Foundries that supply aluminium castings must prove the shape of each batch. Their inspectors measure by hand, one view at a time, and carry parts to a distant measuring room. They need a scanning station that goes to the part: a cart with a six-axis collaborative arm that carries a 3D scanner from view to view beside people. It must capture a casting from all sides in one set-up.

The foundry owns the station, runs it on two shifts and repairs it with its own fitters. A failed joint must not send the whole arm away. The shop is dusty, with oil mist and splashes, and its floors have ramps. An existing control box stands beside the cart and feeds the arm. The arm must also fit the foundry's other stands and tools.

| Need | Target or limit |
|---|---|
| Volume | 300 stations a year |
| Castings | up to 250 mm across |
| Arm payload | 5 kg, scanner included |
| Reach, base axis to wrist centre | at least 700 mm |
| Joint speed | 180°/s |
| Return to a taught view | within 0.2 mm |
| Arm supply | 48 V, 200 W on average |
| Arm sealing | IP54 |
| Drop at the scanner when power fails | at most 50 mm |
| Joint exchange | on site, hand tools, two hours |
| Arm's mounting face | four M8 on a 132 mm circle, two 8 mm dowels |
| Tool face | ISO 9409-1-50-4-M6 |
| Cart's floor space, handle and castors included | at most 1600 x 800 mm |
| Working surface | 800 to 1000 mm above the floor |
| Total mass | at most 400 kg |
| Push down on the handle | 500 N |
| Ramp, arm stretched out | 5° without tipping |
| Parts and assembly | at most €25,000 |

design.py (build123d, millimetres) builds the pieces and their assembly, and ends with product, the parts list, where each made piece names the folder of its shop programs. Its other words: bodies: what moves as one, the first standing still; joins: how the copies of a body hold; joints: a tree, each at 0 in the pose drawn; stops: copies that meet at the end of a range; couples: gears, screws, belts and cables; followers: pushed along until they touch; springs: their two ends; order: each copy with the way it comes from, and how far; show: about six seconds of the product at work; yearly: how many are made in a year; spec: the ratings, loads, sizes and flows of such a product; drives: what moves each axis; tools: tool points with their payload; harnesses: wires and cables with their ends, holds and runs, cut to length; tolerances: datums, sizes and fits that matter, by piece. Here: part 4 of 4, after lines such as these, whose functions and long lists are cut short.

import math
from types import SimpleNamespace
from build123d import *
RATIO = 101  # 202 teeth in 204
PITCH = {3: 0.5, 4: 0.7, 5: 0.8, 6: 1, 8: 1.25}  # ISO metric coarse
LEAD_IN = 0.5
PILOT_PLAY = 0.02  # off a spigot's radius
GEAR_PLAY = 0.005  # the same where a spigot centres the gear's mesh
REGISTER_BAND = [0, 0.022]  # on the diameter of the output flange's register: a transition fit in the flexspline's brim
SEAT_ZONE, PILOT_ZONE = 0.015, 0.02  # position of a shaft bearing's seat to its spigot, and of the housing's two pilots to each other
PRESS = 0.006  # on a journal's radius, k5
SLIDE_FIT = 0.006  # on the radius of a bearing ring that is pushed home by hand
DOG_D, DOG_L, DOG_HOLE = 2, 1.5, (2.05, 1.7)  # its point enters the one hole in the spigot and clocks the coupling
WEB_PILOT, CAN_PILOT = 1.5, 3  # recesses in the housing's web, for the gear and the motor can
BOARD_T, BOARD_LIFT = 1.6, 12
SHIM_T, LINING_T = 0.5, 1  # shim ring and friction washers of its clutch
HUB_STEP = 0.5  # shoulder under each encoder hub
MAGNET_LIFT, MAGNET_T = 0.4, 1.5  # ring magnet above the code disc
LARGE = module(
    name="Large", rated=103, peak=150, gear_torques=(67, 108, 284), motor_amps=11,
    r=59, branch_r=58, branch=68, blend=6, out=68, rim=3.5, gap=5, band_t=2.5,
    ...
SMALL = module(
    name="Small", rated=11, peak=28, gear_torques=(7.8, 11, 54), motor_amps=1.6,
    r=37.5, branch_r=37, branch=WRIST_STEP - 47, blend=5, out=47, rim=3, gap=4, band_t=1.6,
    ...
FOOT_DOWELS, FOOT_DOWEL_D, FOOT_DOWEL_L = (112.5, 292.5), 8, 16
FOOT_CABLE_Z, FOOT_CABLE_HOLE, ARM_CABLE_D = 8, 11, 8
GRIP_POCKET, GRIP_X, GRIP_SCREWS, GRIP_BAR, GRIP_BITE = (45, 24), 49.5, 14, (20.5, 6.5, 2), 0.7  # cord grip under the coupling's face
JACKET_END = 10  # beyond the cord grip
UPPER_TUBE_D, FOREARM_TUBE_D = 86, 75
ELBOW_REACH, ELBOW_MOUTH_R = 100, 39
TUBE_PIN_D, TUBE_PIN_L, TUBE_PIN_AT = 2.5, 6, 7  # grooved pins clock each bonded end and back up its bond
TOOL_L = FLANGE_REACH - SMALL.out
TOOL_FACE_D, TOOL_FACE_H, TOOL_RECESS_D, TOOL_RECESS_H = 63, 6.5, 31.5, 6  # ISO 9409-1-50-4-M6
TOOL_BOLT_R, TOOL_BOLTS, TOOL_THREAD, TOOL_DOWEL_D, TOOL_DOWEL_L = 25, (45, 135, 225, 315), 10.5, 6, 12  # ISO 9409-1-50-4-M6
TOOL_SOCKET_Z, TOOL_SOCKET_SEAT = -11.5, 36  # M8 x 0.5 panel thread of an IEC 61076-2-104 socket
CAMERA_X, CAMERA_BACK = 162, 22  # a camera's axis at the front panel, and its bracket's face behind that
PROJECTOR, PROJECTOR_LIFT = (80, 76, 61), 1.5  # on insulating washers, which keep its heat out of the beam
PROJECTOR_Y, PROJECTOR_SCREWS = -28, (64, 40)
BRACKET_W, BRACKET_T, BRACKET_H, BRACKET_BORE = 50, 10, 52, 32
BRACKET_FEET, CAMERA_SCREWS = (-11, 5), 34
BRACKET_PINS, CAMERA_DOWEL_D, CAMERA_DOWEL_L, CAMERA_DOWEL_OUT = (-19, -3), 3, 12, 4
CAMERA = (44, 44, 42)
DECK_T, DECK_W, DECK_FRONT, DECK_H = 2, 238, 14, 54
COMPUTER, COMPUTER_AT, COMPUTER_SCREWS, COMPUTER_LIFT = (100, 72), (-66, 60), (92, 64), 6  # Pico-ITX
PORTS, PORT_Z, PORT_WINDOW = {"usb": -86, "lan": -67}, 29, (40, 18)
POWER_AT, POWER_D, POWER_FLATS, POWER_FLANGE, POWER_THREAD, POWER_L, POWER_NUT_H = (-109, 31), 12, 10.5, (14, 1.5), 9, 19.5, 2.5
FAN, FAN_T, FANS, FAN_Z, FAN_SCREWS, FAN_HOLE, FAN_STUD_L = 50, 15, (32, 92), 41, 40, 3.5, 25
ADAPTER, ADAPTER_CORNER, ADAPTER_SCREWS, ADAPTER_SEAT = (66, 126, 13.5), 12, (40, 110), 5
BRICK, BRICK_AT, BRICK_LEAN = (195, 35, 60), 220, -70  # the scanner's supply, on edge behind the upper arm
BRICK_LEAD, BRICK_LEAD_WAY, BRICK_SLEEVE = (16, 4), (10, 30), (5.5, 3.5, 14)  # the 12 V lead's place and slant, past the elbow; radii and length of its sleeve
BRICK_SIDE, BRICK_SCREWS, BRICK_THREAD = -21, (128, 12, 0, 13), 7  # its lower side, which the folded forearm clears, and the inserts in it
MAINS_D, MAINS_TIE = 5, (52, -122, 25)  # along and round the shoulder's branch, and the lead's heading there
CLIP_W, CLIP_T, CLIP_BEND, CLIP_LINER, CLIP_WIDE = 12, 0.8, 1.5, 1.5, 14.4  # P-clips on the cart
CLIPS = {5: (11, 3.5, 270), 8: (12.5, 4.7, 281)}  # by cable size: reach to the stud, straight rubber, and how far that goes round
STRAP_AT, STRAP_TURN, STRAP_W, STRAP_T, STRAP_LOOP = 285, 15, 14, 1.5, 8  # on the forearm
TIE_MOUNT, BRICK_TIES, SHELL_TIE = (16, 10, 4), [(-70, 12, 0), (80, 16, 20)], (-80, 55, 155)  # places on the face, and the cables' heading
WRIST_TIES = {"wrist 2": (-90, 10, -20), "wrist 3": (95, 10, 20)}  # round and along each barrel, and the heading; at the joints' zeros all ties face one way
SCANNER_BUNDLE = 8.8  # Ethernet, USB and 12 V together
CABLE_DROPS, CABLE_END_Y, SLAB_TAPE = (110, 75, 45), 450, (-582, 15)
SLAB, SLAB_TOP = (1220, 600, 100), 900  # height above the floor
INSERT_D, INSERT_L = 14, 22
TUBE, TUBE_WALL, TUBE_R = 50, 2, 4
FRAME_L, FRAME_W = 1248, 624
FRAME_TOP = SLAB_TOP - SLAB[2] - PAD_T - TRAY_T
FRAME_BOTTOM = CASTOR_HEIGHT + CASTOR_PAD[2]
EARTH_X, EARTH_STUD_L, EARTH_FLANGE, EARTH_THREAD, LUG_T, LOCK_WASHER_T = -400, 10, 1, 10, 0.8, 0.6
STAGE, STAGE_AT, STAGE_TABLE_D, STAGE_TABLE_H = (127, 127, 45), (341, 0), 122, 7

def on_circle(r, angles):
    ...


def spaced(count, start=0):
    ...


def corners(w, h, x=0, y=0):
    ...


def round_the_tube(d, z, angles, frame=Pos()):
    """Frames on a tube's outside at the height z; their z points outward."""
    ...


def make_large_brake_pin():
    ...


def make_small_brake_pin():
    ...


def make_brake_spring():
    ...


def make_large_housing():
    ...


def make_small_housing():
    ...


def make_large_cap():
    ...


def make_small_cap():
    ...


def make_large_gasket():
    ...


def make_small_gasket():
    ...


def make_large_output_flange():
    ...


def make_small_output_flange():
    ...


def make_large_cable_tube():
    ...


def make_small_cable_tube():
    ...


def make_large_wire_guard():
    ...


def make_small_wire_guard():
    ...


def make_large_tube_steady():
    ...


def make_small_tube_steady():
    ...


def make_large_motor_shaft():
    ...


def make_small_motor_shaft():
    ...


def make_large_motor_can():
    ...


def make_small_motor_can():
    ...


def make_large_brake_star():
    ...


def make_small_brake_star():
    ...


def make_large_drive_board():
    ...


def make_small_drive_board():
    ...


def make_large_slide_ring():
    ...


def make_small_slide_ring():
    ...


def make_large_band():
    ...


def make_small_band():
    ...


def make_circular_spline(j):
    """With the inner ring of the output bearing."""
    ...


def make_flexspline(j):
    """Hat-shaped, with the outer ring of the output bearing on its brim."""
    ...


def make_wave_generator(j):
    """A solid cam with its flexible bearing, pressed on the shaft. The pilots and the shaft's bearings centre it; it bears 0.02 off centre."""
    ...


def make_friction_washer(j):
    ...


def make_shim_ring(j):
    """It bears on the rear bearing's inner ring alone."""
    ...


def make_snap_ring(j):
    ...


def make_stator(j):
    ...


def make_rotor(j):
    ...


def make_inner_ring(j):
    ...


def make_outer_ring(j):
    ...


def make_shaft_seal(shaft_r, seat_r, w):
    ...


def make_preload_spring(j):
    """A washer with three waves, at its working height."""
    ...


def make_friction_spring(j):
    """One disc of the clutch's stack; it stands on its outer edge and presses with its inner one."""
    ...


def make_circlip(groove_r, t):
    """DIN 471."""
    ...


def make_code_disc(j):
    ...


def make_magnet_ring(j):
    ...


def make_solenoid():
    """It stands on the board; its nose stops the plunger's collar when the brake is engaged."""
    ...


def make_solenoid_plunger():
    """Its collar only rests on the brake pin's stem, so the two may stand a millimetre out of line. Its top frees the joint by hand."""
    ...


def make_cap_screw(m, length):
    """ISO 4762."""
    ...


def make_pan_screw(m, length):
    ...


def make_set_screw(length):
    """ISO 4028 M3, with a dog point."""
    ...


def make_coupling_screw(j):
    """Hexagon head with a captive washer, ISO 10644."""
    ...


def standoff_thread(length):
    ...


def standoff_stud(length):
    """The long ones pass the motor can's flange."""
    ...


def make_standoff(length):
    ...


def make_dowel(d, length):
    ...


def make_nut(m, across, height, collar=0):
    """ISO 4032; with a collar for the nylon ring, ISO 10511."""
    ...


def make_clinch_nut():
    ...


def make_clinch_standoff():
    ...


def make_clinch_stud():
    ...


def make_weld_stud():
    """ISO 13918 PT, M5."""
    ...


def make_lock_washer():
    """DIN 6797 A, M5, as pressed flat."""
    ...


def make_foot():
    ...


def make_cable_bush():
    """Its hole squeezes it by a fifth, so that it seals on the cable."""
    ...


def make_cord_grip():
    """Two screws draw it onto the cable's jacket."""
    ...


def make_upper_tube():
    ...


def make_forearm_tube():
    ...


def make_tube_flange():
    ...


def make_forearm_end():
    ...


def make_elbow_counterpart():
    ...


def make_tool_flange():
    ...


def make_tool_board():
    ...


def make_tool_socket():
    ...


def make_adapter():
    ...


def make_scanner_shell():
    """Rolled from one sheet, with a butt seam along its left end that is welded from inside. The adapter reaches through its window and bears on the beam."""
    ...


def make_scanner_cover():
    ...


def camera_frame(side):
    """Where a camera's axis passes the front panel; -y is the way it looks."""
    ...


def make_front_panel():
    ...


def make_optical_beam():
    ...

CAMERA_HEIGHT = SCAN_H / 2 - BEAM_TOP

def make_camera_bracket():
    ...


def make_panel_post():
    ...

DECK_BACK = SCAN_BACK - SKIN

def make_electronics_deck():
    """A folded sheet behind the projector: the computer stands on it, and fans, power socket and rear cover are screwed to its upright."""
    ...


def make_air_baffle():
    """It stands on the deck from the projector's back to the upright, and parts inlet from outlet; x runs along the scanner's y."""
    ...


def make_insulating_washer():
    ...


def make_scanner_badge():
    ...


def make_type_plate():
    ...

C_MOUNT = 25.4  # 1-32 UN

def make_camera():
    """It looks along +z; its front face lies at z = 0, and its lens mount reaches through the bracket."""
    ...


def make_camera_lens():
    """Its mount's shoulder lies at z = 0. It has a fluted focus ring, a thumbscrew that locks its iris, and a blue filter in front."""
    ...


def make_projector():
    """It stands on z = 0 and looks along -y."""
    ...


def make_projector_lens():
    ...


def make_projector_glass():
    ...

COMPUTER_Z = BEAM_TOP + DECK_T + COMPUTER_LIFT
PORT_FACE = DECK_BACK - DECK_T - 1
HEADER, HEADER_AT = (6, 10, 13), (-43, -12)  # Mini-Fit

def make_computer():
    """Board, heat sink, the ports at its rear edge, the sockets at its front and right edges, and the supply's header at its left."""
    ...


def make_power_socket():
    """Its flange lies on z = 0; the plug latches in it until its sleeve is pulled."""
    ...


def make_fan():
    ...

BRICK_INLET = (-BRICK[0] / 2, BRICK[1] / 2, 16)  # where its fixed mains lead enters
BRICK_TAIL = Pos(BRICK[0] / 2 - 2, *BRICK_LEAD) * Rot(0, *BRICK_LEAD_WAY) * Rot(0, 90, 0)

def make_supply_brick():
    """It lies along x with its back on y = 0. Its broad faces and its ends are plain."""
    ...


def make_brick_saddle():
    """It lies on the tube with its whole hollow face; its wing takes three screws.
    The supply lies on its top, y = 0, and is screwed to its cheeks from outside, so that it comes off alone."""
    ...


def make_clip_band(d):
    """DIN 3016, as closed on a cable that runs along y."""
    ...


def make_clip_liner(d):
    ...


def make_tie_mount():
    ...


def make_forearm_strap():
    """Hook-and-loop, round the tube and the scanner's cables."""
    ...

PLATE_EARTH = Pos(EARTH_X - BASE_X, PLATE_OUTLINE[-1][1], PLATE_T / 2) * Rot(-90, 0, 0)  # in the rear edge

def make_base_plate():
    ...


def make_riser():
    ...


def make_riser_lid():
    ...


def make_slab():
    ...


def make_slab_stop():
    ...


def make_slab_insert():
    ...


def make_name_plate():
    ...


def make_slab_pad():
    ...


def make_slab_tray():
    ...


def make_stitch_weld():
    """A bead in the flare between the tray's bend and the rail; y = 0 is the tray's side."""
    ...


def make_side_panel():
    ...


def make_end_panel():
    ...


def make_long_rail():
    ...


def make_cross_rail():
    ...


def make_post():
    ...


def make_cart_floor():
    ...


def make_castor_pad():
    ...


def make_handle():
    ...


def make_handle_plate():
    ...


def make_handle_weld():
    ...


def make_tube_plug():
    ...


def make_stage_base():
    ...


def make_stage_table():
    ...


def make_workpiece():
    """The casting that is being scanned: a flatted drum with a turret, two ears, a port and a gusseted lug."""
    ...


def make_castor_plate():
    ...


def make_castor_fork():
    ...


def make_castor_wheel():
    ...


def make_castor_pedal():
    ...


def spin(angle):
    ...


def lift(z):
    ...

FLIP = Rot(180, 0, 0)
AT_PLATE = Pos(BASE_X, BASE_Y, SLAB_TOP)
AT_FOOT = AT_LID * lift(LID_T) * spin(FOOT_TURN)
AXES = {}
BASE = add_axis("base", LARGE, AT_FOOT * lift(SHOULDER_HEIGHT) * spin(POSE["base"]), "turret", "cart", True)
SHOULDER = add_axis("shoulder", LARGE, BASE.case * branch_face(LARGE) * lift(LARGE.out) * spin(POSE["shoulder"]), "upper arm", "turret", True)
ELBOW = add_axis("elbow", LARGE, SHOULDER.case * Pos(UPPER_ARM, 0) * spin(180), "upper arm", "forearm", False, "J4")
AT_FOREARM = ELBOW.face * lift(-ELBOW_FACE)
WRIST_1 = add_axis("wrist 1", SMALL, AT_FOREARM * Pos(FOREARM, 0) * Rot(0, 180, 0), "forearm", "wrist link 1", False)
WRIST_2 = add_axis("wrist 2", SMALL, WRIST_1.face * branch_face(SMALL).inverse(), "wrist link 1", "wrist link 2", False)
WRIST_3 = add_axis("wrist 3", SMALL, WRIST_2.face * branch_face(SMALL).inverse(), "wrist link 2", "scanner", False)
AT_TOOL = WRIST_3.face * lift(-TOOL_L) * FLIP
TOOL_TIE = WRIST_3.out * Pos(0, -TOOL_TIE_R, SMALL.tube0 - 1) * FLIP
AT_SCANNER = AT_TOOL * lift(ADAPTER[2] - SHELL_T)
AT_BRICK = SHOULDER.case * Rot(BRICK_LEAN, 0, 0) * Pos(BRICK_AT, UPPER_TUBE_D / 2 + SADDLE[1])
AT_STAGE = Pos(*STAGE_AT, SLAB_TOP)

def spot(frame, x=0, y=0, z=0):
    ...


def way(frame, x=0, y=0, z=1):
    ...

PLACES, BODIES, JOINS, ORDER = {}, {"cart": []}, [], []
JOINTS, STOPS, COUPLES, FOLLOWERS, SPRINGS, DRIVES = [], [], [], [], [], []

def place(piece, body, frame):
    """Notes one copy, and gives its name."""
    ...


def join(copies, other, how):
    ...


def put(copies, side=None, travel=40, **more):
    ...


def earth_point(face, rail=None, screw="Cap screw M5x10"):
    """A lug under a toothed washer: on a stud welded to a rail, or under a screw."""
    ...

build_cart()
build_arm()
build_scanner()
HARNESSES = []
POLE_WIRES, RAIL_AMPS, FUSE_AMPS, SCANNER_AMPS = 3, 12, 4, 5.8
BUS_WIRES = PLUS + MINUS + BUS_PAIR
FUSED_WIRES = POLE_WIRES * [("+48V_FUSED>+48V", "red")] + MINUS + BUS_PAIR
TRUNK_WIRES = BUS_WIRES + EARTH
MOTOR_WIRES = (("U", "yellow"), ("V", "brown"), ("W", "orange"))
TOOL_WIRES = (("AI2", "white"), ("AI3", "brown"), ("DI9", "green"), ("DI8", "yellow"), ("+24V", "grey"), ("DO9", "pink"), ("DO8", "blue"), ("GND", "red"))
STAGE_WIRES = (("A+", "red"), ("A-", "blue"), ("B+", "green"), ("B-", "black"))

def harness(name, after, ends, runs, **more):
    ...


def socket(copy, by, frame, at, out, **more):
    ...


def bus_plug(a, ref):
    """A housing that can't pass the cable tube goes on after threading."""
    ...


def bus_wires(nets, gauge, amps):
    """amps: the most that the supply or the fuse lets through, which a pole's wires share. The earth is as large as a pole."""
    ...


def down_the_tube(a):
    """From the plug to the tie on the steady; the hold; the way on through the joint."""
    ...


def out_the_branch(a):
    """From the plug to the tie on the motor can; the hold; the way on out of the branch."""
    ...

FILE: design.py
def wire_arm():
    for a in AXES.values():
        j, (x, y) = a.j, a.j.plugs["J3"]
        wire, length, points, contact = ("AWG18 silicone", 75, [(x / 2, -j.lead_r, 11), (x, -30, 6)], {}) if j is LARGE else ("AWG22 flex PTFE", 55, [(x / 2, (y - j.lead_r) / 2, 17)], {"mm2": 0.34})
        lead = socket(a.stator, "lead", a.case, (0, -j.lead_r, j.stack1 + j.winding), (0, 0, 1))
        harness(f"{a.name} motor", a.board, {"a": lead, "b": {"board": a.board, "ref": "J3", "fitted_in_place": True, **contact}},
                [["a", length, *(spot(a.case, u, v, j.board1 + w) for u, v, w in [(0, -j.lead_r, 5), *points]), "b"]],
                wires=[[net, f"a.{pin}", f"b.{pin}", f"{wire} {colour}", j.motor_amps] for pin, (net, colour) in enumerate(MOTOR_WIRES, 1)])
    bend = [spot(AT_FOREARM, 12, 0, 20), spot(AT_FOREARM, ELBOW_REACH)]
    coil = [spot(BASE.case, LARGE.branch - 12, y, z) for y, z in on_circle(22, (-20, 40, 100, 160))]
    trunk, wrists = (TRUNK_WIRES, 22, RAIL_AMPS), (BUS_WIRES, 26, FUSE_AMPS)
    # The two long harnesses go in with the joint before them, and the tube is slipped over their tails. The upper arm's crosses no joint, and is sleeved.
    for a, b, out, into, laid, between, length, wires in (
            (BASE, SHOULDER, "J2", "J1", SHOULDER, coil, 255, trunk), (SHOULDER, ELBOW, "J2", "J2", SHOULDER, [], 385, trunk),
            (ELBOW, WRIST_1, "J4", "J2", ELBOW, bend, 555, (FUSED_WIRES, 26, FUSE_AMPS)), (WRIST_1, WRIST_2, "J1", "J2", WRIST_2, [], 124, wrists),
            (WRIST_2, WRIST_3, "J1", "J2", WRIST_3, [], 124, wrists)):
        (start, first, leave), (finish, second, enter) = (out_the_branch(axis) if ref == "J2" else down_the_tube(axis) for axis, ref in ((a, out), (b, into)))
        harness(f"{a.name} to {b.name}", f"@{laid.name} joint", {"a": bus_plug(a, out), "b": {**bus_plug(b, into), "after": f"@{b.name} joint"}},
                [["a", *start, "first"], {"via": ["first", length, *leave, *between, *enter, "second"], **({"cover": "braid"} if b is ELBOW else {})}, ["b", *finish, "second"]],
                holds={"first": first, "second": second}, wires=bus_wires(*wires))
    start, first, leave = down_the_tube(WRIST_3)
    second = {"tie": WRIST_3.tail_mount, "at": spot(TOOL_TIE, z=TIE_MOUNT[2] + SMALL.bundle / 2), "along": way(TOOL_TIE, 1, 0, 0)}
    harness("wrist 3 to tool", "@wrist 3 joint", {"a": bus_plug(WRIST_3, "J1"), "b": {"board": "Tool board-1", "ref": "J1"}},
            [["a", *start, "first", 130, *leave, spot(WRIST_3.face, -5, -4, -9), spot(WRIST_3.face, -7, -12, -5), "second"],
             ["second", 85, *(spot(WRIST_3.face, x, y, -1) for x, y in on_circle(18, (-45, 0, 45, 90, 135))), "b"]],
            holds={"first": first, "second": second}, wires=bus_wires(*wrists))
    leads = socket("Tool socket-1", "lead", WRIST_3.face, (TOOL_SOCKET_SEAT - 7, 0, TOOL_SOCKET_Z), (-1, 0, 0), row=way(WRIST_3.face, 0, 1, 0), pitch=0.85)
    harness("tool socket", "Tool socket-1", {"a": leads, "b": {"board": "Tool board-1", "ref": "J2", "fitted_in_place": True}}, [["a", 15, "b"]],
            wires=[[net, f"a.{pin}", f"b.{pin}", f"AWG28 PTFE {colour}", 0.6 if pin > 4 else 0.01] for pin, (net, colour) in enumerate(TOOL_WIRES, 1)])


def tied(copy, body, frame, d):
    """A bundle of diameter d on a stuck-on tie mount; the frame's z leaves the face and its x runs with the bundle."""
    mount = join(place("Tie mount", body, frame), copy, "glue")
    ORDER.append(put(mount, way(frame), 10))
    return {"tie": mount, "at": spot(frame, z=TIE_MOUNT[2] + d / 2), "along": way(frame, 1, 0, 0)}


def clipped(rail, frame, d):
    """A cable of diameter d in a P-clip on a stud; the frame lies under the cable, as for a tie mount."""
    clip, stud = frame * spin(-90) * lift(EARTH_FLANGE), frame * Pos(0, -CLIPS[d][0])
    parts = [join(place("Weld stud", "cart", stud), rail, "weld"), [place(f"P-clip {part} {d}", "cart", clip) for part in ("band", "liner")],
             place("Nut M5", "cart", stud * lift(EARTH_FLANGE + 2 * CLIP_T + 0.2))]
    ORDER.extend(put(part, way(frame), 20) for part in parts)
    return {"by": parts[1][1], "at": spot(clip, z=d / 2 + CLIP_LINER + CLIP_T), "along": way(frame, 1, 0, 0)}


def up_the_cart(y, d):
    """A cable from the floor up the cart's left end: its open end, its hold, and its run as far as the slab's edge."""
    side = -FRAME_L / 2
    hold = clipped("Cross rail-3", Pos(side, y, FRAME_TOP - TUBE / 2) * Rot(0, -90, 0), d)
    x = side - 60 - (CABLE_DROPS[0] - y) / 2
    return {"by": "open", "at": [x, CABLE_END_Y + 80, d / 2 + 1], "out": [0, -1, 0]}, hold, [x, y + 110, 140], [side + 4, y - 35, SLAB_TOP - 15]


def service_loop(x):
    """Spare cable that hangs at the cart's end, and is drawn up as base and shoulder turn."""
    return [[x - 5, 95, 850], [x - 25, 130, 760], [x - 25, 120, 480], [x - 20, 175, 410], [x - 10, 230, 490], [x, 195, 840], [-618, 150, SLAB_TOP + 3]]


# The scanner's cables are tied on every link, so that a free length crosses one joint and winds a turn each way round its neck.
# Each length, and where the fitter leads it; behind the elbow and the scanner
CROSSINGS = {
    "elbow": [550, [-195, -15, 1485], [-205, 60, 1530], [-185, 140, 1500], [-105, 170, 1480], [-15, 185, 1465]],
    "elbow 12 V": [540, [-205, -15, 1505], [-190, 60, 1535], [-175, 140, 1510], [-100, 180, 1485], [-15, 195, 1470]],
    "wrist 1": [550, [120, 290, 1420], [150, 375, 1440], [220, 375, 1415], [180, 310, 1420], [105, 270, 1420]],
    "wrist 2": [390, [210, 240, 1450], [195, 250, 1510], [140, 265, 1510], [125, 295, 1455], [165, 325, 1415]],
    "wrist 3": [540, [270, 300, 1490], [330, 335, 1535], [395, 340, 1490], [355, 290, 1450], [270, 270, 1470]],
}


def wire_outside():
    """The arm's own cable, the supply's mains lead, the scanner's three cables and the stage's."""
    end, rail, foot, edge = up_the_cart(CABLE_DROPS[0], ARM_CABLE_D)
    slab = {"by": "tape", "on": "Granite slab-1", "at": [*SLAB_TAPE, SLAB_TOP + ARM_CABLE_D / 2 + 0.2], "along": [1, -2, 0]}
    strip = {"by": "strip", "at": spot(AT_FOOT, GRIP_X - JACKET_END, 0, FOOT_CABLE_Z), "along": way(AT_FOOT, -1, 0, 0)}
    grip = {"by": "Cord grip-1", "at": spot(AT_FOOT, GRIP_X, 0, FOOT_CABLE_Z), "along": way(AT_FOOT, -1, 0, 0), "after": "Cord grip-1"}
    start, steady, through = down_the_tube(BASE)
    tails = bus_wires(TRUNK_WIRES, 22, RAIL_AMPS)
    cores = [[net, str(pin), str(pin), colour + " 0.14 mm2" * net.startswith("BUS"), tails[pin - 1][-1]] for pin, (net, colour) in enumerate(TRUNK_WIRES, 1)]
    # The earth cores go into the lug's 2.5 mm2 barrel and out again, in one crimp.
    earths = [[net, *ends, size] for net, a, b, size, _ in tails[-POLE_WIRES:] for ends in ((a, "lug.1"), ("lug.1", b))]
    harness("arm cable", "Cable bush-1", {"cart": end, "a": strip, "lug": BASE.earth, "b": {**bus_plug(BASE, "J1"), "after": "@base joint"}},
            [["cart", 985, foot, "rail", 215, edge, "slab", 345, [-535, -100, 982], [-492, -178, 1042], "grip", JACKET_END, "a"],
             ["a", 235, *(spot(AT_FOOT, x, y, FOOT_CABLE_Z) for x, y in on_circle(25, (-30, -90, -150, -210))), *through, "steady"],
             ["b", *start, "steady"], ["a", 53, spot(AT_FOOT, 20, 12, FOOT_CABLE_Z), "lug"]],
            holds={"rail": {**rail, "after": rail["by"]}, "slab": slab, "grip": grip, "steady": {**steady, "after": "@base joint"}},
            wires=tails[:-POLE_WIRES] + earths,
            cables=[{"kind": "11x0.34 screened grey cable with fine PTFE cores and a twisted pair", "d": ARM_CABLE_D, "from": "cart", "to": "a", "cores": cores}])

    end, rail, foot, edge = up_the_cart(CABLE_DROPS[1], MAINS_D)
    # The supply is double insulated, and is fed from an outlet of the control box that is fused at 2.5 A
    x, clock, heading = MAINS_TIE
    arm = tied(SHOULDER.housing, "upper arm", SHOULDER.case * Rot(clock, 0, 0) * Pos(x, 0, LARGE.branch_r) * spin(heading), MAINS_D)
    harness("mains lead", None, {"cart": end, "brick": socket("Supply brick-1", "lead", AT_BRICK, BRICK_INLET, (-1, 0, 0))},
            [["cart", 1020, foot, "rail", 1830, *service_loop(-640), [-586, 30, 915], [-552, -40, 980], [-510, -110, 1040], [-455, -190, 1139], [-416, -200, 1189], [-370, -198, 1218],
              "arm", 78, "brick"]],
            holds={"rail": rail, "arm": arm},
            cables=[{"kind": "2x0.5 black PUR robot cable", "d": MAINS_D, "from": "cart", "to": "brick", "cores": [["L", "1", "1", "brown", 1], ["N", "2", "2", "blue", 1]]}])

    end, rail, foot, edge = up_the_cart(CABLE_DROPS[2], STRAP_LOOP)
    strap = AT_FOREARM * Rot(STRAP_TURN, 0, 0) * Pos(STRAP_AT, 0)
    low, high = (tied("Supply brick-1", "upper arm", AT_BRICK * Pos(x, BRICK[1], z) * Rot(-90, 0, 0) * spin(heading), STRAP_LOOP) for x, z, heading in BRICK_TIES)
    holds = {"rail": rail, "low": low, "high": high,
             "strap": {"by": "Forearm strap-1", "at": spot(strap, 0, (FOREARM_TUBE_D + STRAP_LOOP) / 2), "along": way(strap, 1, 0, 0)},
             **{name: tied(AXES[name].housing, AXES[name].case_body, round_the_tube(2 * SMALL.r, z, [clock], AXES[name].case)[0] * spin(heading), SCANNER_BUNDLE)
                for name, (clock, z, heading) in WRIST_TIES.items()},
             "shell": tied("Scanner shell-1", "scanner", AT_SCANNER * Pos(*SHELL_TIE[:2]) * spin(SHELL_TIE[2]) * FLIP, SCANNER_BUNDLE)}
    ports = {port: socket("Computer-1", plug, AT_SCANNER, (PORTS[port], PORT_FACE, PORT_Z), (0, 1, 0)) for port, plug in (("usb", "USB-A"), ("lan", "RJ45"))}
    ports["power"] = socket("Power socket-1", "push-pull 2", AT_SCANNER, (POWER_AT[0], DECK_BACK + POWER_FLANGE[1], POWER_AT[1]), (0, 1, 0), amps=15, mm2=1)
    loops = [["shell", length, spot(AT_SCANNER, x - 8, 120, -14), spot(AT_SCANNER, x, y, 15), port]
             for port, length, x, y in (("lan", 325, -80, 200), ("usb", 270, -104, 175), ("power", 280, -124, 185))]
    harness("scanner cables", holds["shell"]["tie"], {"cart": end, "brick": socket("Supply brick-1", "lead", AT_BRICK * BRICK_TAIL, (0, 0, BRICK_SLEEVE[2]), (0, 0, 1)), **ports},
            [["cart", 1040, foot, "rail"],
             {"via": ["rail", 1800, *service_loop(-655), [-595, 50, 915], [-567, -30, 973], [-529, -95, 1029], [-466, -180, 1140], [-441, -190, 1180], [-405, -185, 1215],
                      "low"], "cover": "ties"},
             ["low", 152, "high", *CROSSINGS["elbow"], "strap", *CROSSINGS["wrist 1"], "wrist 2", *CROSSINGS["wrist 2"], "wrist 3", *CROSSINGS["wrist 3"], "shell"],
             ["brick", *CROSSINGS["elbow 12 V"], "strap"], *loops], holds=holds,
            cables=[{"kind": "Cat6 black robot cable", "d": 4, "from": "cart", "to": "lan"}, {"kind": "USB black robot cable", "d": 4, "from": "cart", "to": "usb", "amps": 0.5},
                    {"kind": "2x1 black robot cable", "d": 4.7, "from": "brick", "to": "power",
                     "cores": [["+12V", "1", "1", "red", SCANNER_AMPS], ["0V", "2", "2", "black", SCANNER_AMPS]]}])
    ORDER.append(put(join(place("Forearm strap", "forearm", strap), "Forearm tube-1", "tie"), in_place="tied"))

    x = STAGE_AT[0] + 60
    rail = tied("Long rail-4", "cart", Plane((x, FRAME_W / 2, FRAME_TOP - TUBE / 2), x_dir=(0, 0, -1), z_dir=(0, 1, 0)).location, 5)
    ends = {"cart": {"by": "open", "at": [x, CABLE_END_Y, 3.5], "out": [0, -1, 0]}, "stage": socket("Stage base-1", "lead", AT_STAGE, (15, STAGE[1] / 2, 10), (0, 1, 0))}
    harness("stage cable", None, ends, [["stage", 390, [x, SLAB[1] / 2, SLAB_TOP + 5], "rail", 865, [x, FRAME_W / 2 + 20, 80], "cart"]], holds={"rail": rail},
            cables=[{"kind": "4x0.34 black cable", "d": 5, "from": "cart", "to": "stage",
                     "cores": [[net, str(pin), str(pin), colour, 1] for pin, (net, colour) in enumerate(STAGE_WIRES, 1)]}])


def wire_earth():
    """At the cart's back."""
    x, y, wire = EARTH_X - 70, FRAME_W / 2, [["PE", "a.1", "b.1", "4 mm2 flex green-yellow"]]
    low, high = (earth_point(Plane((x, y, z), x_dir=(0, 0, out), z_dir=(0, 1, 0)).location, rail)
                 for z, out, rail in ((FRAME_BOTTOM + TUBE / 2, -1, "Long rail-2"), (FRAME_TOP - TUBE / 2, 1, "Long rail-4")))
    harness("cart earth", None, {"a": low, "b": {"by": "open", "at": [x, CABLE_END_Y, 3.5], "out": [0, -1, 0]}}, [["a", 275, [x, y + 15, 70], "b"]], wires=wire)
    harness("plate earth", None, {"a": high, "b": earth_point(AT_PLATE * PLATE_EARTH)},
            [["a", 255, [x, y, SLAB_TOP - 10], [x + 5, y - 45, SLAB_TOP + 10], "b"]], wires=wire)


def wire_scanner():
    s, (x, y), low = AT_SCANNER, COMPUTER_AT, COMPUTER_Z + BOARD_T
    front, via = y - COMPUTER[1] / 2, lambda *points: [spot(AT_SCANNER, *p) for p in points]
    for k, side, at, out, length, points in ((1, -1, (x - 28, front, low + 7), (0, -1, 0), 195, via((-165, 42, 40), (-140, 10, 34), (-116, -22, 28))),
                                             (2, 1, (x + 39, front + 7, low + 7), (1, 0, 0), 215, via((160, 44, 40), (70, 33, 28)))):
        ends = {"a": socket(f"Camera-{k}", "USB-C", s * camera_frame(side), (0, CAMERA_BACK + BRACKET_T + CAMERA[2], 0), (0, 1, 0)),
                "b": socket("Computer-1", "USB-A", s, at, out, row=way(s, -out[1], out[0], 0), keyed="each camera reports its serial number, so either port works")}
        harness(f"camera {k}", "@electronics deck", ends, [["a", length, *points, "b"]], cables=[{"kind": "USB cable", "d": 4, "from": "a", "to": "b", "amps": 0.6}])
        ends = {"a": socket("Projector-1", "JST GH 2", s, (side * PROJECTOR[0] / 2, -10, 46), (side, 0, 0), keyed="both outputs give the same pulse"),
                "b": socket(f"Camera-{k}", "JST GH 2", s * camera_frame(side), (-side * CAMERA[0] / 2, CAMERA_BACK + BRACKET_T + 20, 10), (-side, 0, 0))}
        harness(f"trigger {k}", "Projector-1", ends, [{"via": ["a", 115, *via((side * 100, -8, 54)), "b"], "cover": "twisted"}],
                wires=[["TRIGGER", "a.1", "b.1", "AWG28 yellow", 0.01], ["0V", "a.2", "b.2", "AWG28 black", 0.01]])
    ends = {"a": socket("Power socket-1", "solder", s, (POWER_AT[0], DECK_BACK - POWER_L, POWER_AT[1]), (0, -1, 0), pitch=3),
            "b": socket("Computer-1", "Mini-Fit 2", s, (x + HEADER_AT[0], y + HEADER_AT[1], low + HEADER[2]), (0, 0, 1))}
    harness("scanner supply", "@electronics deck", ends, [["a", 55, *via((POWER_AT[0], 68, 42), (POWER_AT[0], 58, 56)), "b"]],
            wires=[["+12V", "a.1", "b.1", "AWG18 silicone red", SCANNER_AMPS], ["0V", "a.2", "b.2", "AWG18 silicone black", SCANNER_AMPS]])
    ends = {"a": socket("Projector-1", "Micro-Fit 2x2", s, (-18, PROJECTOR_Y + PROJECTOR[1] / 2, 48), (0, 1, 0)), "b": socket("Computer-1", "Micro-Fit 2x2", s, (x + 12, front + 7, low + 14), (0, 0, 1))}
    harness("projector", "@electronics deck", ends, [["a", 65, *via((-22, 32, 53), (-42, 33, 60)), "b"]],
            wires=[["+12V", "a.1", "b.1", "AWG22 red", 3], ["0V", "a.2", "b.2", "AWG22 black", 3], ["SDA", "a.3", "b.3", "AWG26 white", 0.01], ["SCL", "a.4", "b.4", "AWG26 blue", 0.01]])
    for k, (fan, length) in enumerate(zip(FANS, (130, 165))):
        ends = {"a": socket(f"Fan-{k + 1}", "lead", s, (fan - 12, DECK_BACK - DECK_T - FAN_T, FAN_Z - 23), (0, -1, 0)),
                "b": socket("Computer-1", "JST PH 2", s, (x + 43, y + 10 * k - 4, low + 6), (0, 0, 1), keyed="both fan sockets are wired alike")}
        harness(f"fan {k + 1}", "Computer-1", ends, [{"via": ["a", length, *via((20, 42, 18 + 4 * k), (-6, 39, 18 + 4 * k), (-12, 48 + 8 * k, 42)), "b"], "cover": "twisted"}],
                wires=[["+12V", "a.1", "b.1", "AWG26 red", 0.12], ["0V", "a.2", "b.2", "AWG26 black", 0.12]])


wire_arm()
wire_outside()
wire_earth()
wire_scanner()


# ---------------------------------------------------------------- list of pieces
def made(material, finish, *names, **more):
    return {name: {"folder": name.lower().replace(" ", "_"), "material": material, "finish": finish, **more} for name in names}


def both(*names):
    return [f"{j.name} {name}" for name in names for j in (LARGE, SMALL)]


def bought(name, material, finish, grams, **more):
    return {"bought": name, "material": material, "finish": finish, "grams": grams, **more}


def threads(points, m, start, end, male=False, pitch=None):
    return [{"male": male, "d": m, "pitch": pitch or PITCH[m], "from": [x, y, start], "to": [x, y, end]} for x, y in points]


CENTRE = [(0, 0)]


def module_units(j, motor, gear_grams, motor_grams):
    gear = (f"strain wave reducer, hat type, size {j.gear}, {RATIO} to 1, with solid cam bored {2 * j.wave_r:g} H6 x {j.wave_l}, pilots h6 and H6, and crossed roller output bearing, "
            "{} N m at 2000 rpm, {} N m average, {} N m momentary".format(*j.gear_torques))
    shaft, tube, share = round(2 * j.star_bore_r), round(2 * (j.tube_r - HUB_STEP)), j.r / LARGE.r
    units = {
        "circular spline": bought(gear, "alloy steel", "grey steel", gear_grams[0],
                                  threads=threads(on_circle(j.spline_screw_r, spaced(j.spline_screws)), j.m, j.gear1, j.web1 - j.spline_screw_l - 2)),
        "flexspline": bought(gear, "alloy steel", "bright steel", gear_grams[1]),
        "wave generator": bought(gear, "bearing steel", "bright steel", gear_grams[2]),
        "stator": bought(motor, "laminated silicon steel and copper", "copper", motor_grams[0]),
        "rotor": bought(motor, "steel hub with neodymium magnets", "nickel", motor_grams[1]),
        "bearing inner ring": {"bought": f"BEARING {j.bearing}"},
        "bearing outer ring": {"bought": f"BEARING {j.bearing}"},
        "front seal": bought(f"rotary shaft seal {2 * j.track_r:g} x {2 * j.front_seal_r:g} x {j.seal_w}, NBR", "rubber NBR", "black rubber", round(4 * share)),
        "web seal": bought(f"rotary shaft seal {2 * j.collar_r:g} x {2 * j.web_seal_r:g} x {j.seal_w}, NBR", "rubber NBR", "black rubber", round(5 * share)),
        "preload spring": bought(f"wave spring washer for bearing {j.bearing}, 0.3 thick, 3 free, 40 N", "spring steel", "blackened steel", round(0.65 * share ** 2, 1), flexible=True),
        "friction spring": bought(f"disc spring for a {shaft} mm shaft, {j.spring_t} thick, {j.spring_free} free, {j.spring_force} N at {j.spring_h}", "spring steel", "blackened steel",
                                  1.4 if j is LARGE else 0.3, flexible=True),
        "circlip": bought(f"shaft circlip DIN 471 {shaft} x {j.clip_t}, groove {2 * j.groove_r:g} x {j.clip_t + 0.1:g}", "spring steel", "blackened steel", 1, flexible=True),
        "wave circlip": bought(f"shaft circlip DIN 471 {2 * j.wave_r:g} x {j.wave_clip_t}, groove {2 * j.wave_groove_r:g} x {j.wave_clip_t + 0.1:g}", "spring steel", "blackened steel",
                               round(3 * share ** 2), flexible=True),
        "snap ring": bought(f"bore snap ring without lugs {2 * j.bearing_r:g} x {j.snap_t}", "spring steel", "blackened steel", round(2 * share), flexible=True),
        "shim ring": bought(f"shim ring {shaft} x {2 * j.journal_r + 2.5:g} x {SHIM_T}", "steel", "bright steel", 0.8 if j is LARGE else 0.25),
        "friction washer": bought(f"friction washer {shaft} x {2 * j.clutch_r:g} x {LINING_T} with two flats, steel with a bonded organic lining, friction 0.35",
                                  "steel", "grey steel", round(2 * share ** 2, 1)),
        "code disc": bought(f"reflective encoder disc {2 * j.code_r} with index track, on a slip-fit hub for bonding, bore {shaft - 2 * HUB_STEP:g}", "stainless steel", "chrome", round(8 * share ** 2)),
        "magnet ring": bought(f"absolute encoder ring magnet {2 * j.magnet_r} x {tube} x {MAGNET_T}, diametric, on a push-on hub", "steel hub with a neodymium ring", "black", round(3 * share)),
        "coupling screw": bought(f"hexagon head screw ISO 4017 M{j.m}x{j.screw_l} with captive washer, 10.9", "steel", "zinc steel", round(2.4 * share ** 2, 1),
                                 threads=threads(CENTRE, j.m, 0, j.washer_t - j.screw_l, True)),
    }
    return {f"{j.name} {name}": unit for name, unit in units.items()}

def standoff(length):
    stud = standoff_stud(length)
    return bought(f"male-female hexagon standoff M3 x {length} + {stud}, 5.5 across flats, brass", "brass", "nickel", round(0.22 * length + 0.2, 1),
                  threads=threads(CENTRE, 3, 0, -stud, True) + threads(CENTRE, 3, length, length - standoff_thread(length)))


ALLOY, BRIGHT, GREY, BLUE = "aluminium 6061-T6", "aluminium", "#8a8990 paint", "#0a38c4 paint"
SOLENOID = "push solenoid 16 x 14, stroke 2, 96 ohm, 1.5 W continuous, 24 W for 0.1 s, with solder pins"
P_CLIP = "P-clip {} mm, band 12 wide, rubber-lined steel, M5"
FILLER = "MIG filler wire ISO 14341 G3Si1"
CASTOR = "swivel castor with brake, 125 x 37 PU, plate 100 x 85, 300 kg"
SURFACE_PLATE = "granite surface plate 1220 x 600 x 100, grade 1, with M8 inserts"
ROTARY_STAGE = "motorised rotary stage 127 x 127, stepper motor with worm gear, 12 V 1 A"
PUSH_PULL = "push-pull panel socket with nut, size 1B, two 1.3 mm solder contacts of 15 A (EGG.1B.302)"
PROJECTION_LENS = "wide projection lens 40 x 62, M30 x 1 mount"
CAP_SCREWS = [(3, 10), (3, 16), (3, 20), (4, 12), (4, 16), (4, 25), (5, 8), (5, 10), (5, 22), (6, 14), (8, 12), (8, 25), (8, 35)]
PIECES = {
    **made("aluminium A356", GREY, *both("housing"), "Elbow counterpart"),
    **made("PC-ABS", "#a6c9de plastic", *both("cap")),
    **made("foam", "black foam", *both("gasket"), "Air baffle"),
    **made("PA12", "black plastic", "Brick saddle"),
    **made("aluminium 7075-T6", BRIGHT, *both("output flange")),
    **made(ALLOY, BRIGHT, *both("cable tube", "motor can"), "Foot", "Upper tube", "Tube flange", "Forearm tube", "Forearm end", "Tool flange", "Adapter",
           "Base plate", "Riser", "Riser lid"),
    **made("alloy steel 42CrMo4", "bright steel", *both("motor shaft")),
    **made("spring steel", "blackened steel", *both("brake star")),
    **made("tool steel O1", "bright steel", *both("brake pin")),
    **made("spring steel", "steel", "Brake spring"),
    **made("FR4", "green", *both("drive board"), "Tool board"),
    **made("PTFE", "grey plastic", *both("slide ring"), flexible=True),
    **made("rubber NBR", "black rubber", *both("band")),
    **made("PA6", "white plastic", *both("wire guard", "tube steady")),
    **made("aluminium 5052-H32", "#28282b paint", "Scanner shell"),
    **made("PC-ABS", "#dddbe0 plastic", "Scanner cover"),
    **made("PC-ABS", "#98979f plastic", "Front panel"),
    **made(ALLOY, "black anodised aluminium", "Optical beam", "Camera bracket", "Panel post"),
    **made("aluminium 5052-H32", BRIGHT, "Electronics deck", "Scanner badge", "Type plate", "Name plate"),
    **made("mild steel S235", BLUE, "Long rail", "Cross rail", "Post", "Handle", "Handle plate", "Castor pad", "Slab tray", "Slab stop"),
    **made("steel DC01", BLUE, "Side panel", "End panel", "Cart floor"),
    **made("rubber NR", "black rubber", "Slab pad"),
    **module_units(LARGE, "frameless torque motor 85 x 13, bore 51, 48 V, 1.4 N m, 3.9 N m peak, wound for 0.127 N m/A, 3100 rpm", (540, 500, 140), (332, 120)),
    **module_units(SMALL, "frameless torque motor 50 x 8, bore 26, 48 V, 0.25 N m, 0.7 N m peak, wound for 0.10 N m/A, 3700 rpm", (165, 185, 30), (83, 28)),
    "Brake solenoid": bought(SOLENOID, "steel and copper", "zinc steel", 15),
    "Solenoid plunger": bought(SOLENOID, "steel", "nickel", 4),
    "Cable bush": bought("sealing bush for an 8 mm cable in an 11 mm hole", "rubber CR", "black rubber", 2),
    "Cord grip": bought("cable clamp bar for two M3 screws, 14 apart", "steel", "zinc steel", 2),
    **{f"P-clip band {d}": bought(P_CLIP.format(d), "zinc steel", "zinc steel", grams) for d, grams in ((5, 4.2), (8, 4.9))},
    **{f"P-clip liner {d}": bought(P_CLIP.format(d), "rubber", "black rubber", grams, flexible=True) for d, grams in ((5, 0.6), (8, 0.9))},
    "Insulating washer": bought("insulating washer 4.3 x 12 x 1.5, glass epoxy", "FR4", "green", 0.3),
    "Tool socket": bought("M8 panel connector, 8 pins, 30 V 1.5 A, with leads", "brass", "nickel", 5, threads=threads(CENTRE, 8, 0, -7, True, 0.5)),
    "Camera": bought("industrial camera, 5 megapixels, USB 3, 5 V 3 W, trigger input, C-mount", "aluminium", "black anodised aluminium", 170,
                     threads=threads(corners(CAMERA_SCREWS, CAMERA_SCREWS), 3, 0, -8) + threads(CENTRE, C_MOUNT, BRACKET_T + 4, BRACKET_T - 4, pitch=0.794)),
    "Camera lens": bought("C-mount lens 8 mm with blue band-pass filter", "aluminium and glass", "black paint", 160, threads=threads(CENTRE, C_MOUNT, 0, -4, True, 0.794)),
    "Projector": bought("micromirror projector engine with blue LED, pattern memory and two trigger outputs, 12 V 36 W", "aluminium", "black anodised aluminium", 850,
                        threads=threads(corners(*PROJECTOR_SCREWS), 4, 0, 9) + [{"male": False, "d": 30, "pitch": 1, "from": [0, -PROJECTOR[1] / 2, CAMERA_HEIGHT - PROJECTOR_LIFT],
                                                                                 "to": [0, 8 - PROJECTOR[1] / 2, CAMERA_HEIGHT - PROJECTOR_LIFT]}]),
    "Projector lens": bought(PROJECTION_LENS, "aluminium", "black paint", 190, threads=threads(CENTRE, 30, 0, -5, True, 1)),
    "Projector glass": bought(PROJECTION_LENS, "glass", "#3c50ff plastic", 10),
    "Computer": bought("Pico-ITX computer with heat sink, 12 V 25 W, Mini-Fit supply header, Ethernet and USB", "FR4 and aluminium", "aluminium", 330),
    "Power socket": bought(PUSH_PULL, "brass", "chrome", 9, threads=threads(CENTRE, POWER_D, 0, -POWER_THREAD, True, 1)),
    "Socket nut": bought(PUSH_PULL, "brass", "nickel", 1.2, threads=threads(CENTRE, POWER_D, 0, POWER_NUT_H, pitch=1)),
    "Fan": bought("axial fan 50 x 50 x 15, 12 V 1.4 W, 21 m3/h", "PBT", "black plastic", 26),
    "Supply brick": bought("potted class II power supply, IP67, 100 to 240 V in, 12 V 90 W out, with fuse, overload and thermal cut-out, fixed mains and output leads and four M3 inserts in one side", "PC", "#2b2c33 plastic", 700,
                           threads=threads(corners(*BRICK_SCREWS), 3, BRICK_SIDE, BRICK_SIDE + BRICK_THREAD)),
    "Tie mount": bought("cable tie mount 16 x 10, for bonding", "PA6", "black plastic", 0.4),  # two-part acrylic
    "Forearm strap": bought("hook-and-loop strap 14 x 300", "webbing", "black fabric", 4, flexible=True),
    "Granite slab": bought(SURFACE_PLATE, "granite", "#3b3a36 paint", 205000),
    "Slab insert": bought(SURFACE_PLATE, "stainless steel", "stainless steel", 18, threads=threads(CENTRE, 8, 0, 2 - INSERT_L)),
    "Stitch weld": bought(FILLER, "mild steel S235", BLUE, 6),  # drawn as it is laid, and coated with the frame
    "Handle weld": bought(FILLER, "mild steel S235", BLUE, 3.5),
    "Tube plug": bought("tube end plug for tube 50 x 50 x 2", "polyethylene", "black plastic", 14),
    "Castor plate": bought(CASTOR, "zinc steel", "zinc steel", 304),
    "Castor fork": bought(CASTOR, "zinc steel", "zinc steel", 513),
    "Castor wheel": bought(CASTOR, "rubber", "grey", 358),
    "Castor pedal": bought(CASTOR, "zinc steel", "black lacquer", 70),
    "Stage base": bought(ROTARY_STAGE, "aluminium", "black paint", 1500),
    "Stage table": bought(ROTARY_STAGE, "aluminium", "black paint", 350),
    "Workpiece": bought("the customer's die casting", "aluminium", "aluminium", 950, prop=True),
    **{f"Cap screw M{m}x{length}": {"bought": f"ISO4762 M{m}x{length}", "finish": "blackened steel"} for m, length in CAP_SCREWS},
    **{f"Pan screw M3x{length}": {"bought": f"ISO7045 M3x{length}"} for length in (5, 6, 8)},
    **{f"Set screw M3x{length}": bought(f"set screw with dog point ISO 4028 M3x{length}", "steel", "blackened steel", 0.4, threads=threads(CENTRE, 3, 0, DOG_L - length, True))
       for length in (10, 12)},
    **{f"Standoff M3x{length}": standoff(length) for length in (5, 12, 50, 60, 70)},
    "Clinch standoff": {"bought": f"STANDOFF M3x{DECK_T + COMPUTER_LIFT}"},
    "Clinch stud": {"bought": f"STUD M3x{FAN_STUD_L}"},
    "Clinch nut": {"bought": "CLINCH M3"},
    "Lock nut M3": {"bought": "ISO10511 M3"},
    "Nut M5": {"bought": "ISO4032 M5"},
    "Lock washer M5": bought("toothed lock washer DIN 6797 A M5", "spring steel", "zinc steel", 0.2),
    "Weld stud": bought(f"weld stud M5 x {EARTH_STUD_L}, ISO 13918 PT, steel 4.8, copper plated", "mild steel S235", "copper plated steel", 1.4,
                         threads=threads(CENTRE, 5, 2, EARTH_STUD_L, True)),
    "Tube pin": bought(f"grooved pin ISO 8740 {TUBE_PIN_D} x {TUBE_PIN_L}", "stainless steel", "stainless steel", 0.2),  # its three ridges grip; drawn plain
    "Camera dowel": {"bought": f"ISO2338 {CAMERA_DOWEL_D}x{CAMERA_DOWEL_L}"},
    "Panel screw": {"bought": "TAPPING 2.9x19"},
    "Foot dowel": {"bought": f"ISO2338 {FOOT_DOWEL_D}x{FOOT_DOWEL_L}"},
    "Tool dowel": {"bought": f"ISO2338 {TOOL_DOWEL_D}x{TOOL_DOWEL_L}"},
}


def gear_fits(j):
    """Bands of the pilots and bearing seats that centre the wave generator in the circular spline."""
    spline, can = [0, j.spline_r, j.gear1 - LEAD_IN], [0, j.can_r, j.can_seat - CAN_PILOT / 2]
    register, front = [0, j.brim_r - GEAR_PLAY, j.gear0 + LEAD_IN], [0, j.bearing_r + SLIDE_FIT, j.front0 + j.bearing_w / 2]
    spigot, rear = [0, j.can_r - GEAR_PLAY, j.can_seat - CAN_PILOT / 2], [0, j.bearing_r - PRESS, j.roof0 + j.bearing_w / 2]
    return {f"{j.name} {piece}": {"datums": [face, pilot], "features": [{"at": pilot, "size": size}, {"at": bore, "size": "JS6", "position": zone}]}
            for piece, face, pilot, size, bore, zone in (
                ("housing", [0, j.flex_r, j.gear1], spline, "JS6", can, PILOT_ZONE),
                ("output flange", [0, j.brim_r + 1, j.gear0], register, REGISTER_BAND, front, SEAT_ZONE),
                ("motor can", [0, j.can_r + 1, j.can_seat], spigot, "js6", rear, SEAT_ZONE))}


def copies(piece, shape):
    return [frame * shape for frame in PLACES[piece]]


if __name__ == "__main__":
    assembly = Compound(children=[
        *copies("Large housing", make_large_housing()),  # Large housing
        *copies("Small housing", make_small_housing()),  # Small housing
        *copies("Elbow counterpart", make_elbow_counterpart()),  # Elbow counterpart
        *copies("Large cap", make_large_cap()),  # Large cap
        *copies("Small cap", make_small_cap()),  # Small cap
        *copies("Large gasket", make_large_gasket()),  # Large gasket
        *copies("Small gasket", make_small_gasket()),  # Small gasket
        *copies("Large output flange", make_large_output_flange()),  # Large output flange
        *copies("Small output flange", make_small_output_flange()),  # Small output flange
        *copies("Large cable tube", make_large_cable_tube()),  # Large cable tube
        *copies("Small cable tube", make_small_cable_tube()),  # Small cable tube
        *copies("Large wire guard", make_large_wire_guard()),  # Large wire guard
        *copies("Small wire guard", make_small_wire_guard()),  # Small wire guard
        *copies("Large motor can", make_large_motor_can()),  # Large motor can
        *copies("Small motor can", make_small_motor_can()),  # Small motor can
        *copies("Foot", make_foot()),  # Foot
        *copies("Upper tube", make_upper_tube()),  # Upper tube
        *copies("Tube flange", make_tube_flange()),  # Tube flange
        *copies("Forearm tube", make_forearm_tube()),  # Forearm tube
        *copies("Forearm end", make_forearm_end()),  # Forearm end
        *copies("Tool flange", make_tool_flange()),  # Tool flange
        *copies("Adapter", make_adapter()),  # Adapter
        *copies("Base plate", make_base_plate()),  # Base plate
        *copies("Riser", make_riser()),  # Riser
        *copies("Riser lid", make_riser_lid()),  # Riser lid
        *copies("Large motor shaft", make_large_motor_shaft()),  # Large motor shaft
        *copies("Small motor shaft", make_small_motor_shaft()),  # Small motor shaft
        *copies("Large brake star", make_large_brake_star()),  # Large brake star
        *copies("Small brake star", make_small_brake_star()),  # Small brake star
        *copies("Large brake pin", make_large_brake_pin()),  # Large brake pin
        *copies("Small brake pin", make_small_brake_pin()),  # Small brake pin
        *copies("Brake spring", make_brake_spring()),  # Brake spring
        *copies("Large tube steady", make_large_tube_steady()),  # Large tube steady
        *copies("Small tube steady", make_small_tube_steady()),  # Small tube steady
        *copies("Large drive board", make_large_drive_board()),  # Large drive board
        *copies("Small drive board", make_small_drive_board()),  # Small drive board
        *copies("Tool board", make_tool_board()),  # Tool board
        *copies("Large slide ring", make_large_slide_ring()),  # Large slide ring
        *copies("Small slide ring", make_small_slide_ring()),  # Small slide ring
        *copies("Large band", make_large_band()),  # Large band
        *copies("Small band", make_small_band()),  # Small band
        *copies("Scanner shell", make_scanner_shell()),  # Scanner shell
        *copies("Scanner cover", make_scanner_cover()),  # Scanner cover
        *copies("Front panel", make_front_panel()),  # Front panel
        *copies("Optical beam", make_optical_beam()),  # Optical beam
        *copies("Camera bracket", make_camera_bracket()),  # Camera bracket
        *copies("Panel post", make_panel_post()),  # Panel post
        *copies("Electronics deck", make_electronics_deck()),  # Electronics deck
        *copies("Scanner badge", make_scanner_badge()),  # Scanner badge
        *copies("Type plate", make_type_plate()),  # Type plate
        *copies("Name plate", make_name_plate()),  # Name plate
        *copies("Long rail", make_long_rail()),  # Long rail
        *copies("Cross rail", make_cross_rail()),  # Cross rail
        *copies("Post", make_post()),  # Post
        *copies("Handle", make_handle()),  # Handle
        *copies("Handle plate", make_handle_plate()),  # Handle plate
        *copies("Handle weld", make_handle_weld()),  # Handle weld
        *copies("Castor pad", make_castor_pad()),  # Castor pad
        *copies("Slab tray", make_slab_tray()),  # Slab tray
        *copies("Side panel", make_side_panel()),  # Side panel
        *copies("End panel", make_end_panel()),  # End panel
        *copies("Cart floor", make_cart_floor()),  # Cart floor
        *copies("Slab pad", make_slab_pad()),  # Slab pad
        *copies("Large circular spline", make_circular_spline(LARGE)),  # Large circular spline
        *copies("Large flexspline", make_flexspline(LARGE)),  # Large flexspline
        *copies("Large wave generator", make_wave_generator(LARGE)),  # Large wave generator
        *copies("Large stator", make_stator(LARGE)),  # Large stator
        *copies("Large rotor", make_rotor(LARGE)),  # Large rotor
        *copies("Large bearing inner ring", make_inner_ring(LARGE)),  # Large bearing inner ring
        *copies("Large bearing outer ring", make_outer_ring(LARGE)),  # Large bearing outer ring
        *copies("Large front seal", make_shaft_seal(LARGE.track_r - PILOT_PLAY, LARGE.front_seal_r, LARGE.seal_w)),  # Large front seal
        *copies("Large web seal", make_shaft_seal(LARGE.collar_r, LARGE.web_seal_r, LARGE.seal_w)),  # Large web seal
        *copies("Large preload spring", make_preload_spring(LARGE)),  # Large preload spring
        *copies("Large friction spring", make_friction_spring(LARGE)),  # Large friction spring
        *copies("Large circlip", make_circlip(LARGE.groove_r, LARGE.clip_t)),  # Large circlip
        *copies("Large wave circlip", make_circlip(LARGE.wave_groove_r, LARGE.wave_clip_t)),  # Large wave circlip
        *copies("Large snap ring", make_snap_ring(LARGE)),  # Large snap ring
        *copies("Large shim ring", make_shim_ring(LARGE)),  # Large shim ring
        *copies("Large friction washer", make_friction_washer(LARGE)),  # Large friction washer
        *copies("Large code disc", make_code_disc(LARGE)),  # Large code disc
        *copies("Large magnet ring", make_magnet_ring(LARGE)),  # Large magnet ring
        *copies("Large coupling screw", make_coupling_screw(LARGE)),  # Large coupling screw
        *copies("Small circular spline", make_circular_spline(SMALL)),  # Small circular spline
        *copies("Small flexspline", make_flexspline(SMALL)),  # Small flexspline
        *copies("Small wave generator", make_wave_generator(SMALL)),  # Small wave generator
        *copies("Small stator", make_stator(SMALL)),  # Small stator
        *copies("Small rotor", make_rotor(SMALL)),  # Small rotor
        *copies("Small bearing inner ring", make_inner_ring(SMALL)),  # Small bearing inner ring
        *copies("Small bearing outer ring", make_outer_ring(SMALL)),  # Small bearing outer ring
        *copies("Small front seal", make_shaft_seal(SMALL.track_r - PILOT_PLAY, SMALL.front_seal_r, SMALL.seal_w)),  # Small front seal
        *copies("Small web seal", make_shaft_seal(SMALL.collar_r, SMALL.web_seal_r, SMALL.seal_w)),  # Small web seal
        *copies("Small preload spring", make_preload_spring(SMALL)),  # Small preload spring
        *copies("Small friction spring", make_friction_spring(SMALL)),  # Small friction spring
        *copies("Small circlip", make_circlip(SMALL.groove_r, SMALL.clip_t)),  # Small circlip
        *copies("Small wave circlip", make_circlip(SMALL.wave_groove_r, SMALL.wave_clip_t)),  # Small wave circlip
        *copies("Small snap ring", make_snap_ring(SMALL)),  # Small snap ring
        *copies("Small shim ring", make_shim_ring(SMALL)),  # Small shim ring
        *copies("Small friction washer", make_friction_washer(SMALL)),  # Small friction washer
        *copies("Small code disc", make_code_disc(SMALL)),  # Small code disc
        *copies("Small magnet ring", make_magnet_ring(SMALL)),  # Small magnet ring
        *copies("Small coupling screw", make_coupling_screw(SMALL)),  # Small coupling screw
        *copies("Brake solenoid", make_solenoid()),  # Brake solenoid
        *copies("Solenoid plunger", make_solenoid_plunger()),  # Solenoid plunger
        *copies("Cable bush", make_cable_bush()),  # Cable bush
        *copies("Tool socket", make_tool_socket()),  # Tool socket
        *copies("Camera", make_camera()),  # Camera
        *copies("Camera lens", make_camera_lens()),  # Camera lens
        *copies("Projector", make_projector()),  # Projector
        *copies("Projector lens", make_projector_lens()),  # Projector lens
        *copies("Projector glass", make_projector_glass()),  # Projector glass
        *copies("Computer", make_computer()),  # Computer
        *copies("Power socket", make_power_socket()),  # Power socket
        *copies("Socket nut", make_nut(POWER_D, POWER_FLANGE[0], POWER_NUT_H)),  # Socket nut
        *copies("Fan", make_fan()),  # Fan
        *copies("Supply brick", make_supply_brick()),  # Supply brick
        *copies("Brick saddle", make_brick_saddle()),  # Brick saddle
        *copies("Air baffle", make_air_baffle()),  # Air baffle
        *copies("Insulating washer", make_insulating_washer()),  # Insulating washer
        *copies("Cord grip", make_cord_grip()),  # Cord grip
        *copies("Slab stop", make_slab_stop()),  # Slab stop
        *copies("P-clip band 5", make_clip_band(5)),  # P-clip band 5
        *copies("P-clip liner 5", make_clip_liner(5)),  # P-clip liner 5
        *copies("P-clip band 8", make_clip_band(8)),  # P-clip band 8
        *copies("P-clip liner 8", make_clip_liner(8)),  # P-clip liner 8
        *copies("Tie mount", make_tie_mount()),  # Tie mount
        *copies("Forearm strap", make_forearm_strap()),  # Forearm strap
        *copies("Granite slab", make_slab()),  # Granite slab
        *copies("Slab insert", make_slab_insert()),  # Slab insert
        *copies("Stitch weld", make_stitch_weld()),  # Stitch weld
        *copies("Tube plug", make_tube_plug()),  # Tube plug
        *copies("Castor plate", make_castor_plate()),  # Castor plate
        *copies("Castor fork", make_castor_fork()),  # Castor fork
        *copies("Castor wheel", make_castor_wheel()),  # Castor wheel
        *copies("Castor pedal", make_castor_pedal()),  # Castor pedal
        *copies("Stage base", make_stage_base()),  # Stage base
        *copies("Stage table", make_stage_table()),  # Stage table
        *copies("Workpiece", make_workpiece()),  # Workpiece
        *copies("Cap screw M3x10", make_cap_screw(3, 10)),  # Cap screw M3x10
        *copies("Cap screw M3x16", make_cap_screw(3, 16)),  # Cap screw M3x16
        *copies("Cap screw M3x20", make_cap_screw(3, 20)),  # Cap screw M3x20
        *copies("Cap screw M4x12", make_cap_screw(4, 12)),  # Cap screw M4x12
        *copies("Cap screw M4x16", make_cap_screw(4, 16)),  # Cap screw M4x16
        *copies("Cap screw M4x25", make_cap_screw(4, 25)),  # Cap screw M4x25
        *copies("Cap screw M5x8", make_cap_screw(5, 8)),  # Cap screw M5x8
        *copies("Cap screw M5x10", make_cap_screw(5, 10)),  # Cap screw M5x10
        *copies("Cap screw M5x22", make_cap_screw(5, 22)),  # Cap screw M5x22
        *copies("Cap screw M6x14", make_cap_screw(6, 14)),  # Cap screw M6x14
        *copies("Cap screw M8x12", make_cap_screw(8, 12)),  # Cap screw M8x12
        *copies("Cap screw M8x25", make_cap_screw(8, 25)),  # Cap screw M8x25
        *copies("Cap screw M8x35", make_cap_screw(8, 35)),  # Cap screw M8x35
        *copies("Pan screw M3x5", make_pan_screw(3, 5)),  # Pan screw M3x5
        *copies("Pan screw M3x6", make_pan_screw(3, 6)),  # Pan screw M3x6
        *copies("Pan screw M3x8", make_pan_screw(3, 8)),  # Pan screw M3x8
        *copies("Set screw M3x10", make_set_screw(10)),  # Set screw M3x10
        *copies("Set screw M3x12", make_set_screw(12)),  # Set screw M3x12
        *copies("Standoff M3x5", make_standoff(5)),  # Standoff M3x5
        *copies("Standoff M3x12", make_standoff(12)),  # Standoff M3x12
        *copies("Standoff M3x50", make_standoff(50)),  # Standoff M3x50
        *copies("Standoff M3x60", make_standoff(60)),  # Standoff M3x60
        *copies("Standoff M3x70", make_standoff(70)),  # Standoff M3x70
        *copies("Clinch standoff", make_clinch_standoff()),  # Clinch standoff
        *copies("Clinch stud", make_clinch_stud()),  # Clinch stud
        *copies("Clinch nut", make_clinch_nut()),  # Clinch nut
        *copies("Lock nut M3", make_nut(3, 5.5, 2.4, 1.6)),  # Lock nut M3
        *copies("Nut M5", make_nut(5, 8, 4.7)),  # Nut M5
        *copies("Lock washer M5", make_lock_washer()),  # Lock washer M5
        *copies("Weld stud", make_weld_stud()),  # Weld stud
        *copies("Tube pin", make_dowel(TUBE_PIN_D, TUBE_PIN_L)),  # Tube pin
        *copies("Camera dowel", make_dowel(CAMERA_DOWEL_D, CAMERA_DOWEL_L)),  # Camera dowel
        *copies("Panel screw", make_pan_screw(2.9, 19)),  # Panel screw
        *copies("Foot dowel", make_dowel(FOOT_DOWEL_D, FOOT_DOWEL_L)),  # Foot dowel
        *copies("Tool dowel", make_dowel(TOOL_DOWEL_D, TOOL_DOWEL_L)),  # Tool dowel
    ])

product = {
    "name": "Cobot scanning station",
    "yearly": 300,
    "pieces": PIECES,
    "bodies": BODIES,
    "joins": JOINS,
    "joints": JOINTS,
    "stops": STOPS,
    "couples": COUPLES,
    "followers": FOLLOWERS,
    "springs": SPRINGS,
    "drives": DRIVES,
    "tools": [{"on": "Tool flange-1", "at": spot(AT_TOOL), "payload_kg": 5}],  # the arm's rating; the scanner takes all of it
    "harnesses": HARNESSES,
    "tolerances": {  # spigot and dowel go in together, so each dowel hole is placed from its piece's spigot or recess
        "Tool flange": {"general": "ISO 2768-mK", "datums": [[0, TOOL_BOLT_R, -TOOL_L], [0, TOOL_RECESS_D / 2, TOOL_RECESS_H / 2 - TOOL_L]],
                        "features": [{"at": [x, 0, TOOL_RECESS_H / 2 - TOOL_L], "d": d, "size": "H7", "position": 0.02} for x, d in ((0, TOOL_RECESS_D), (TOOL_BOLT_R, TOOL_DOWEL_D))]},
        "Adapter": {"general": "ISO 2768-mK", "datums": [[0, TOOL_BOLT_R, 0], [0, TOOL_RECESS_D / 2 - PILOT_PLAY, -1]],
                    "features": [{"at": at, "position": 0.025} for at in ([0, TOOL_RECESS_D / 2 - PILOT_PLAY, -1], [TOOL_BOLT_R, 0, ADAPTER_SEAT])]},
        **gear_fits(LARGE),
        **gear_fits(SMALL),
    },
    "order": ORDER,
    "show": [
        {"light": True, "seconds": 0.3},
        {"move": {"base": -14, "shoulder": 27, "elbow": -24, "wrist 1": -10, "wrist 2": -38, "wrist 3": -14, "stage": 90}, "seconds": 1.8},
        {"light": True, "seconds": 0.3},
        {"move": {"base": -29, "shoulder": 12, "elbow": -1, "wrist 1": 2, "wrist 2": -59, "wrist 3": -5, "stage": 160}, "seconds": 1.4},
        {"light": True, "seconds": 0.3},
        {"move": {"base": -10, "shoulder": -15, "elbow": 36, "wrist 1": 20, "wrist 2": -30, "wrist 3": 14, "stage": 230}, "seconds": 1.4},
        {"light": True, "seconds": 0.3},
        {"move": {"base": 0, "shoulder": 0, "elbow": 0, "wrist 1": 0, "wrist 2": 0, "wrist 3": 0, "stage": 270}, "seconds": 1},
    ],
    "spec": {"grams": 334500, "volts": 48, "watts": 200, "mates": [["Tool flange-1", "PCD 50"], ["Foot-1", "PCD 132"]],  # the arm's supply; the brick takes mains
             "loads": [{"on": "Handle-1", "newtons": 500, "way": [0, 0, -1]}, *({"joint": a.name, "newton_metres": a.j.peak} for a in AXES.values())]},
}
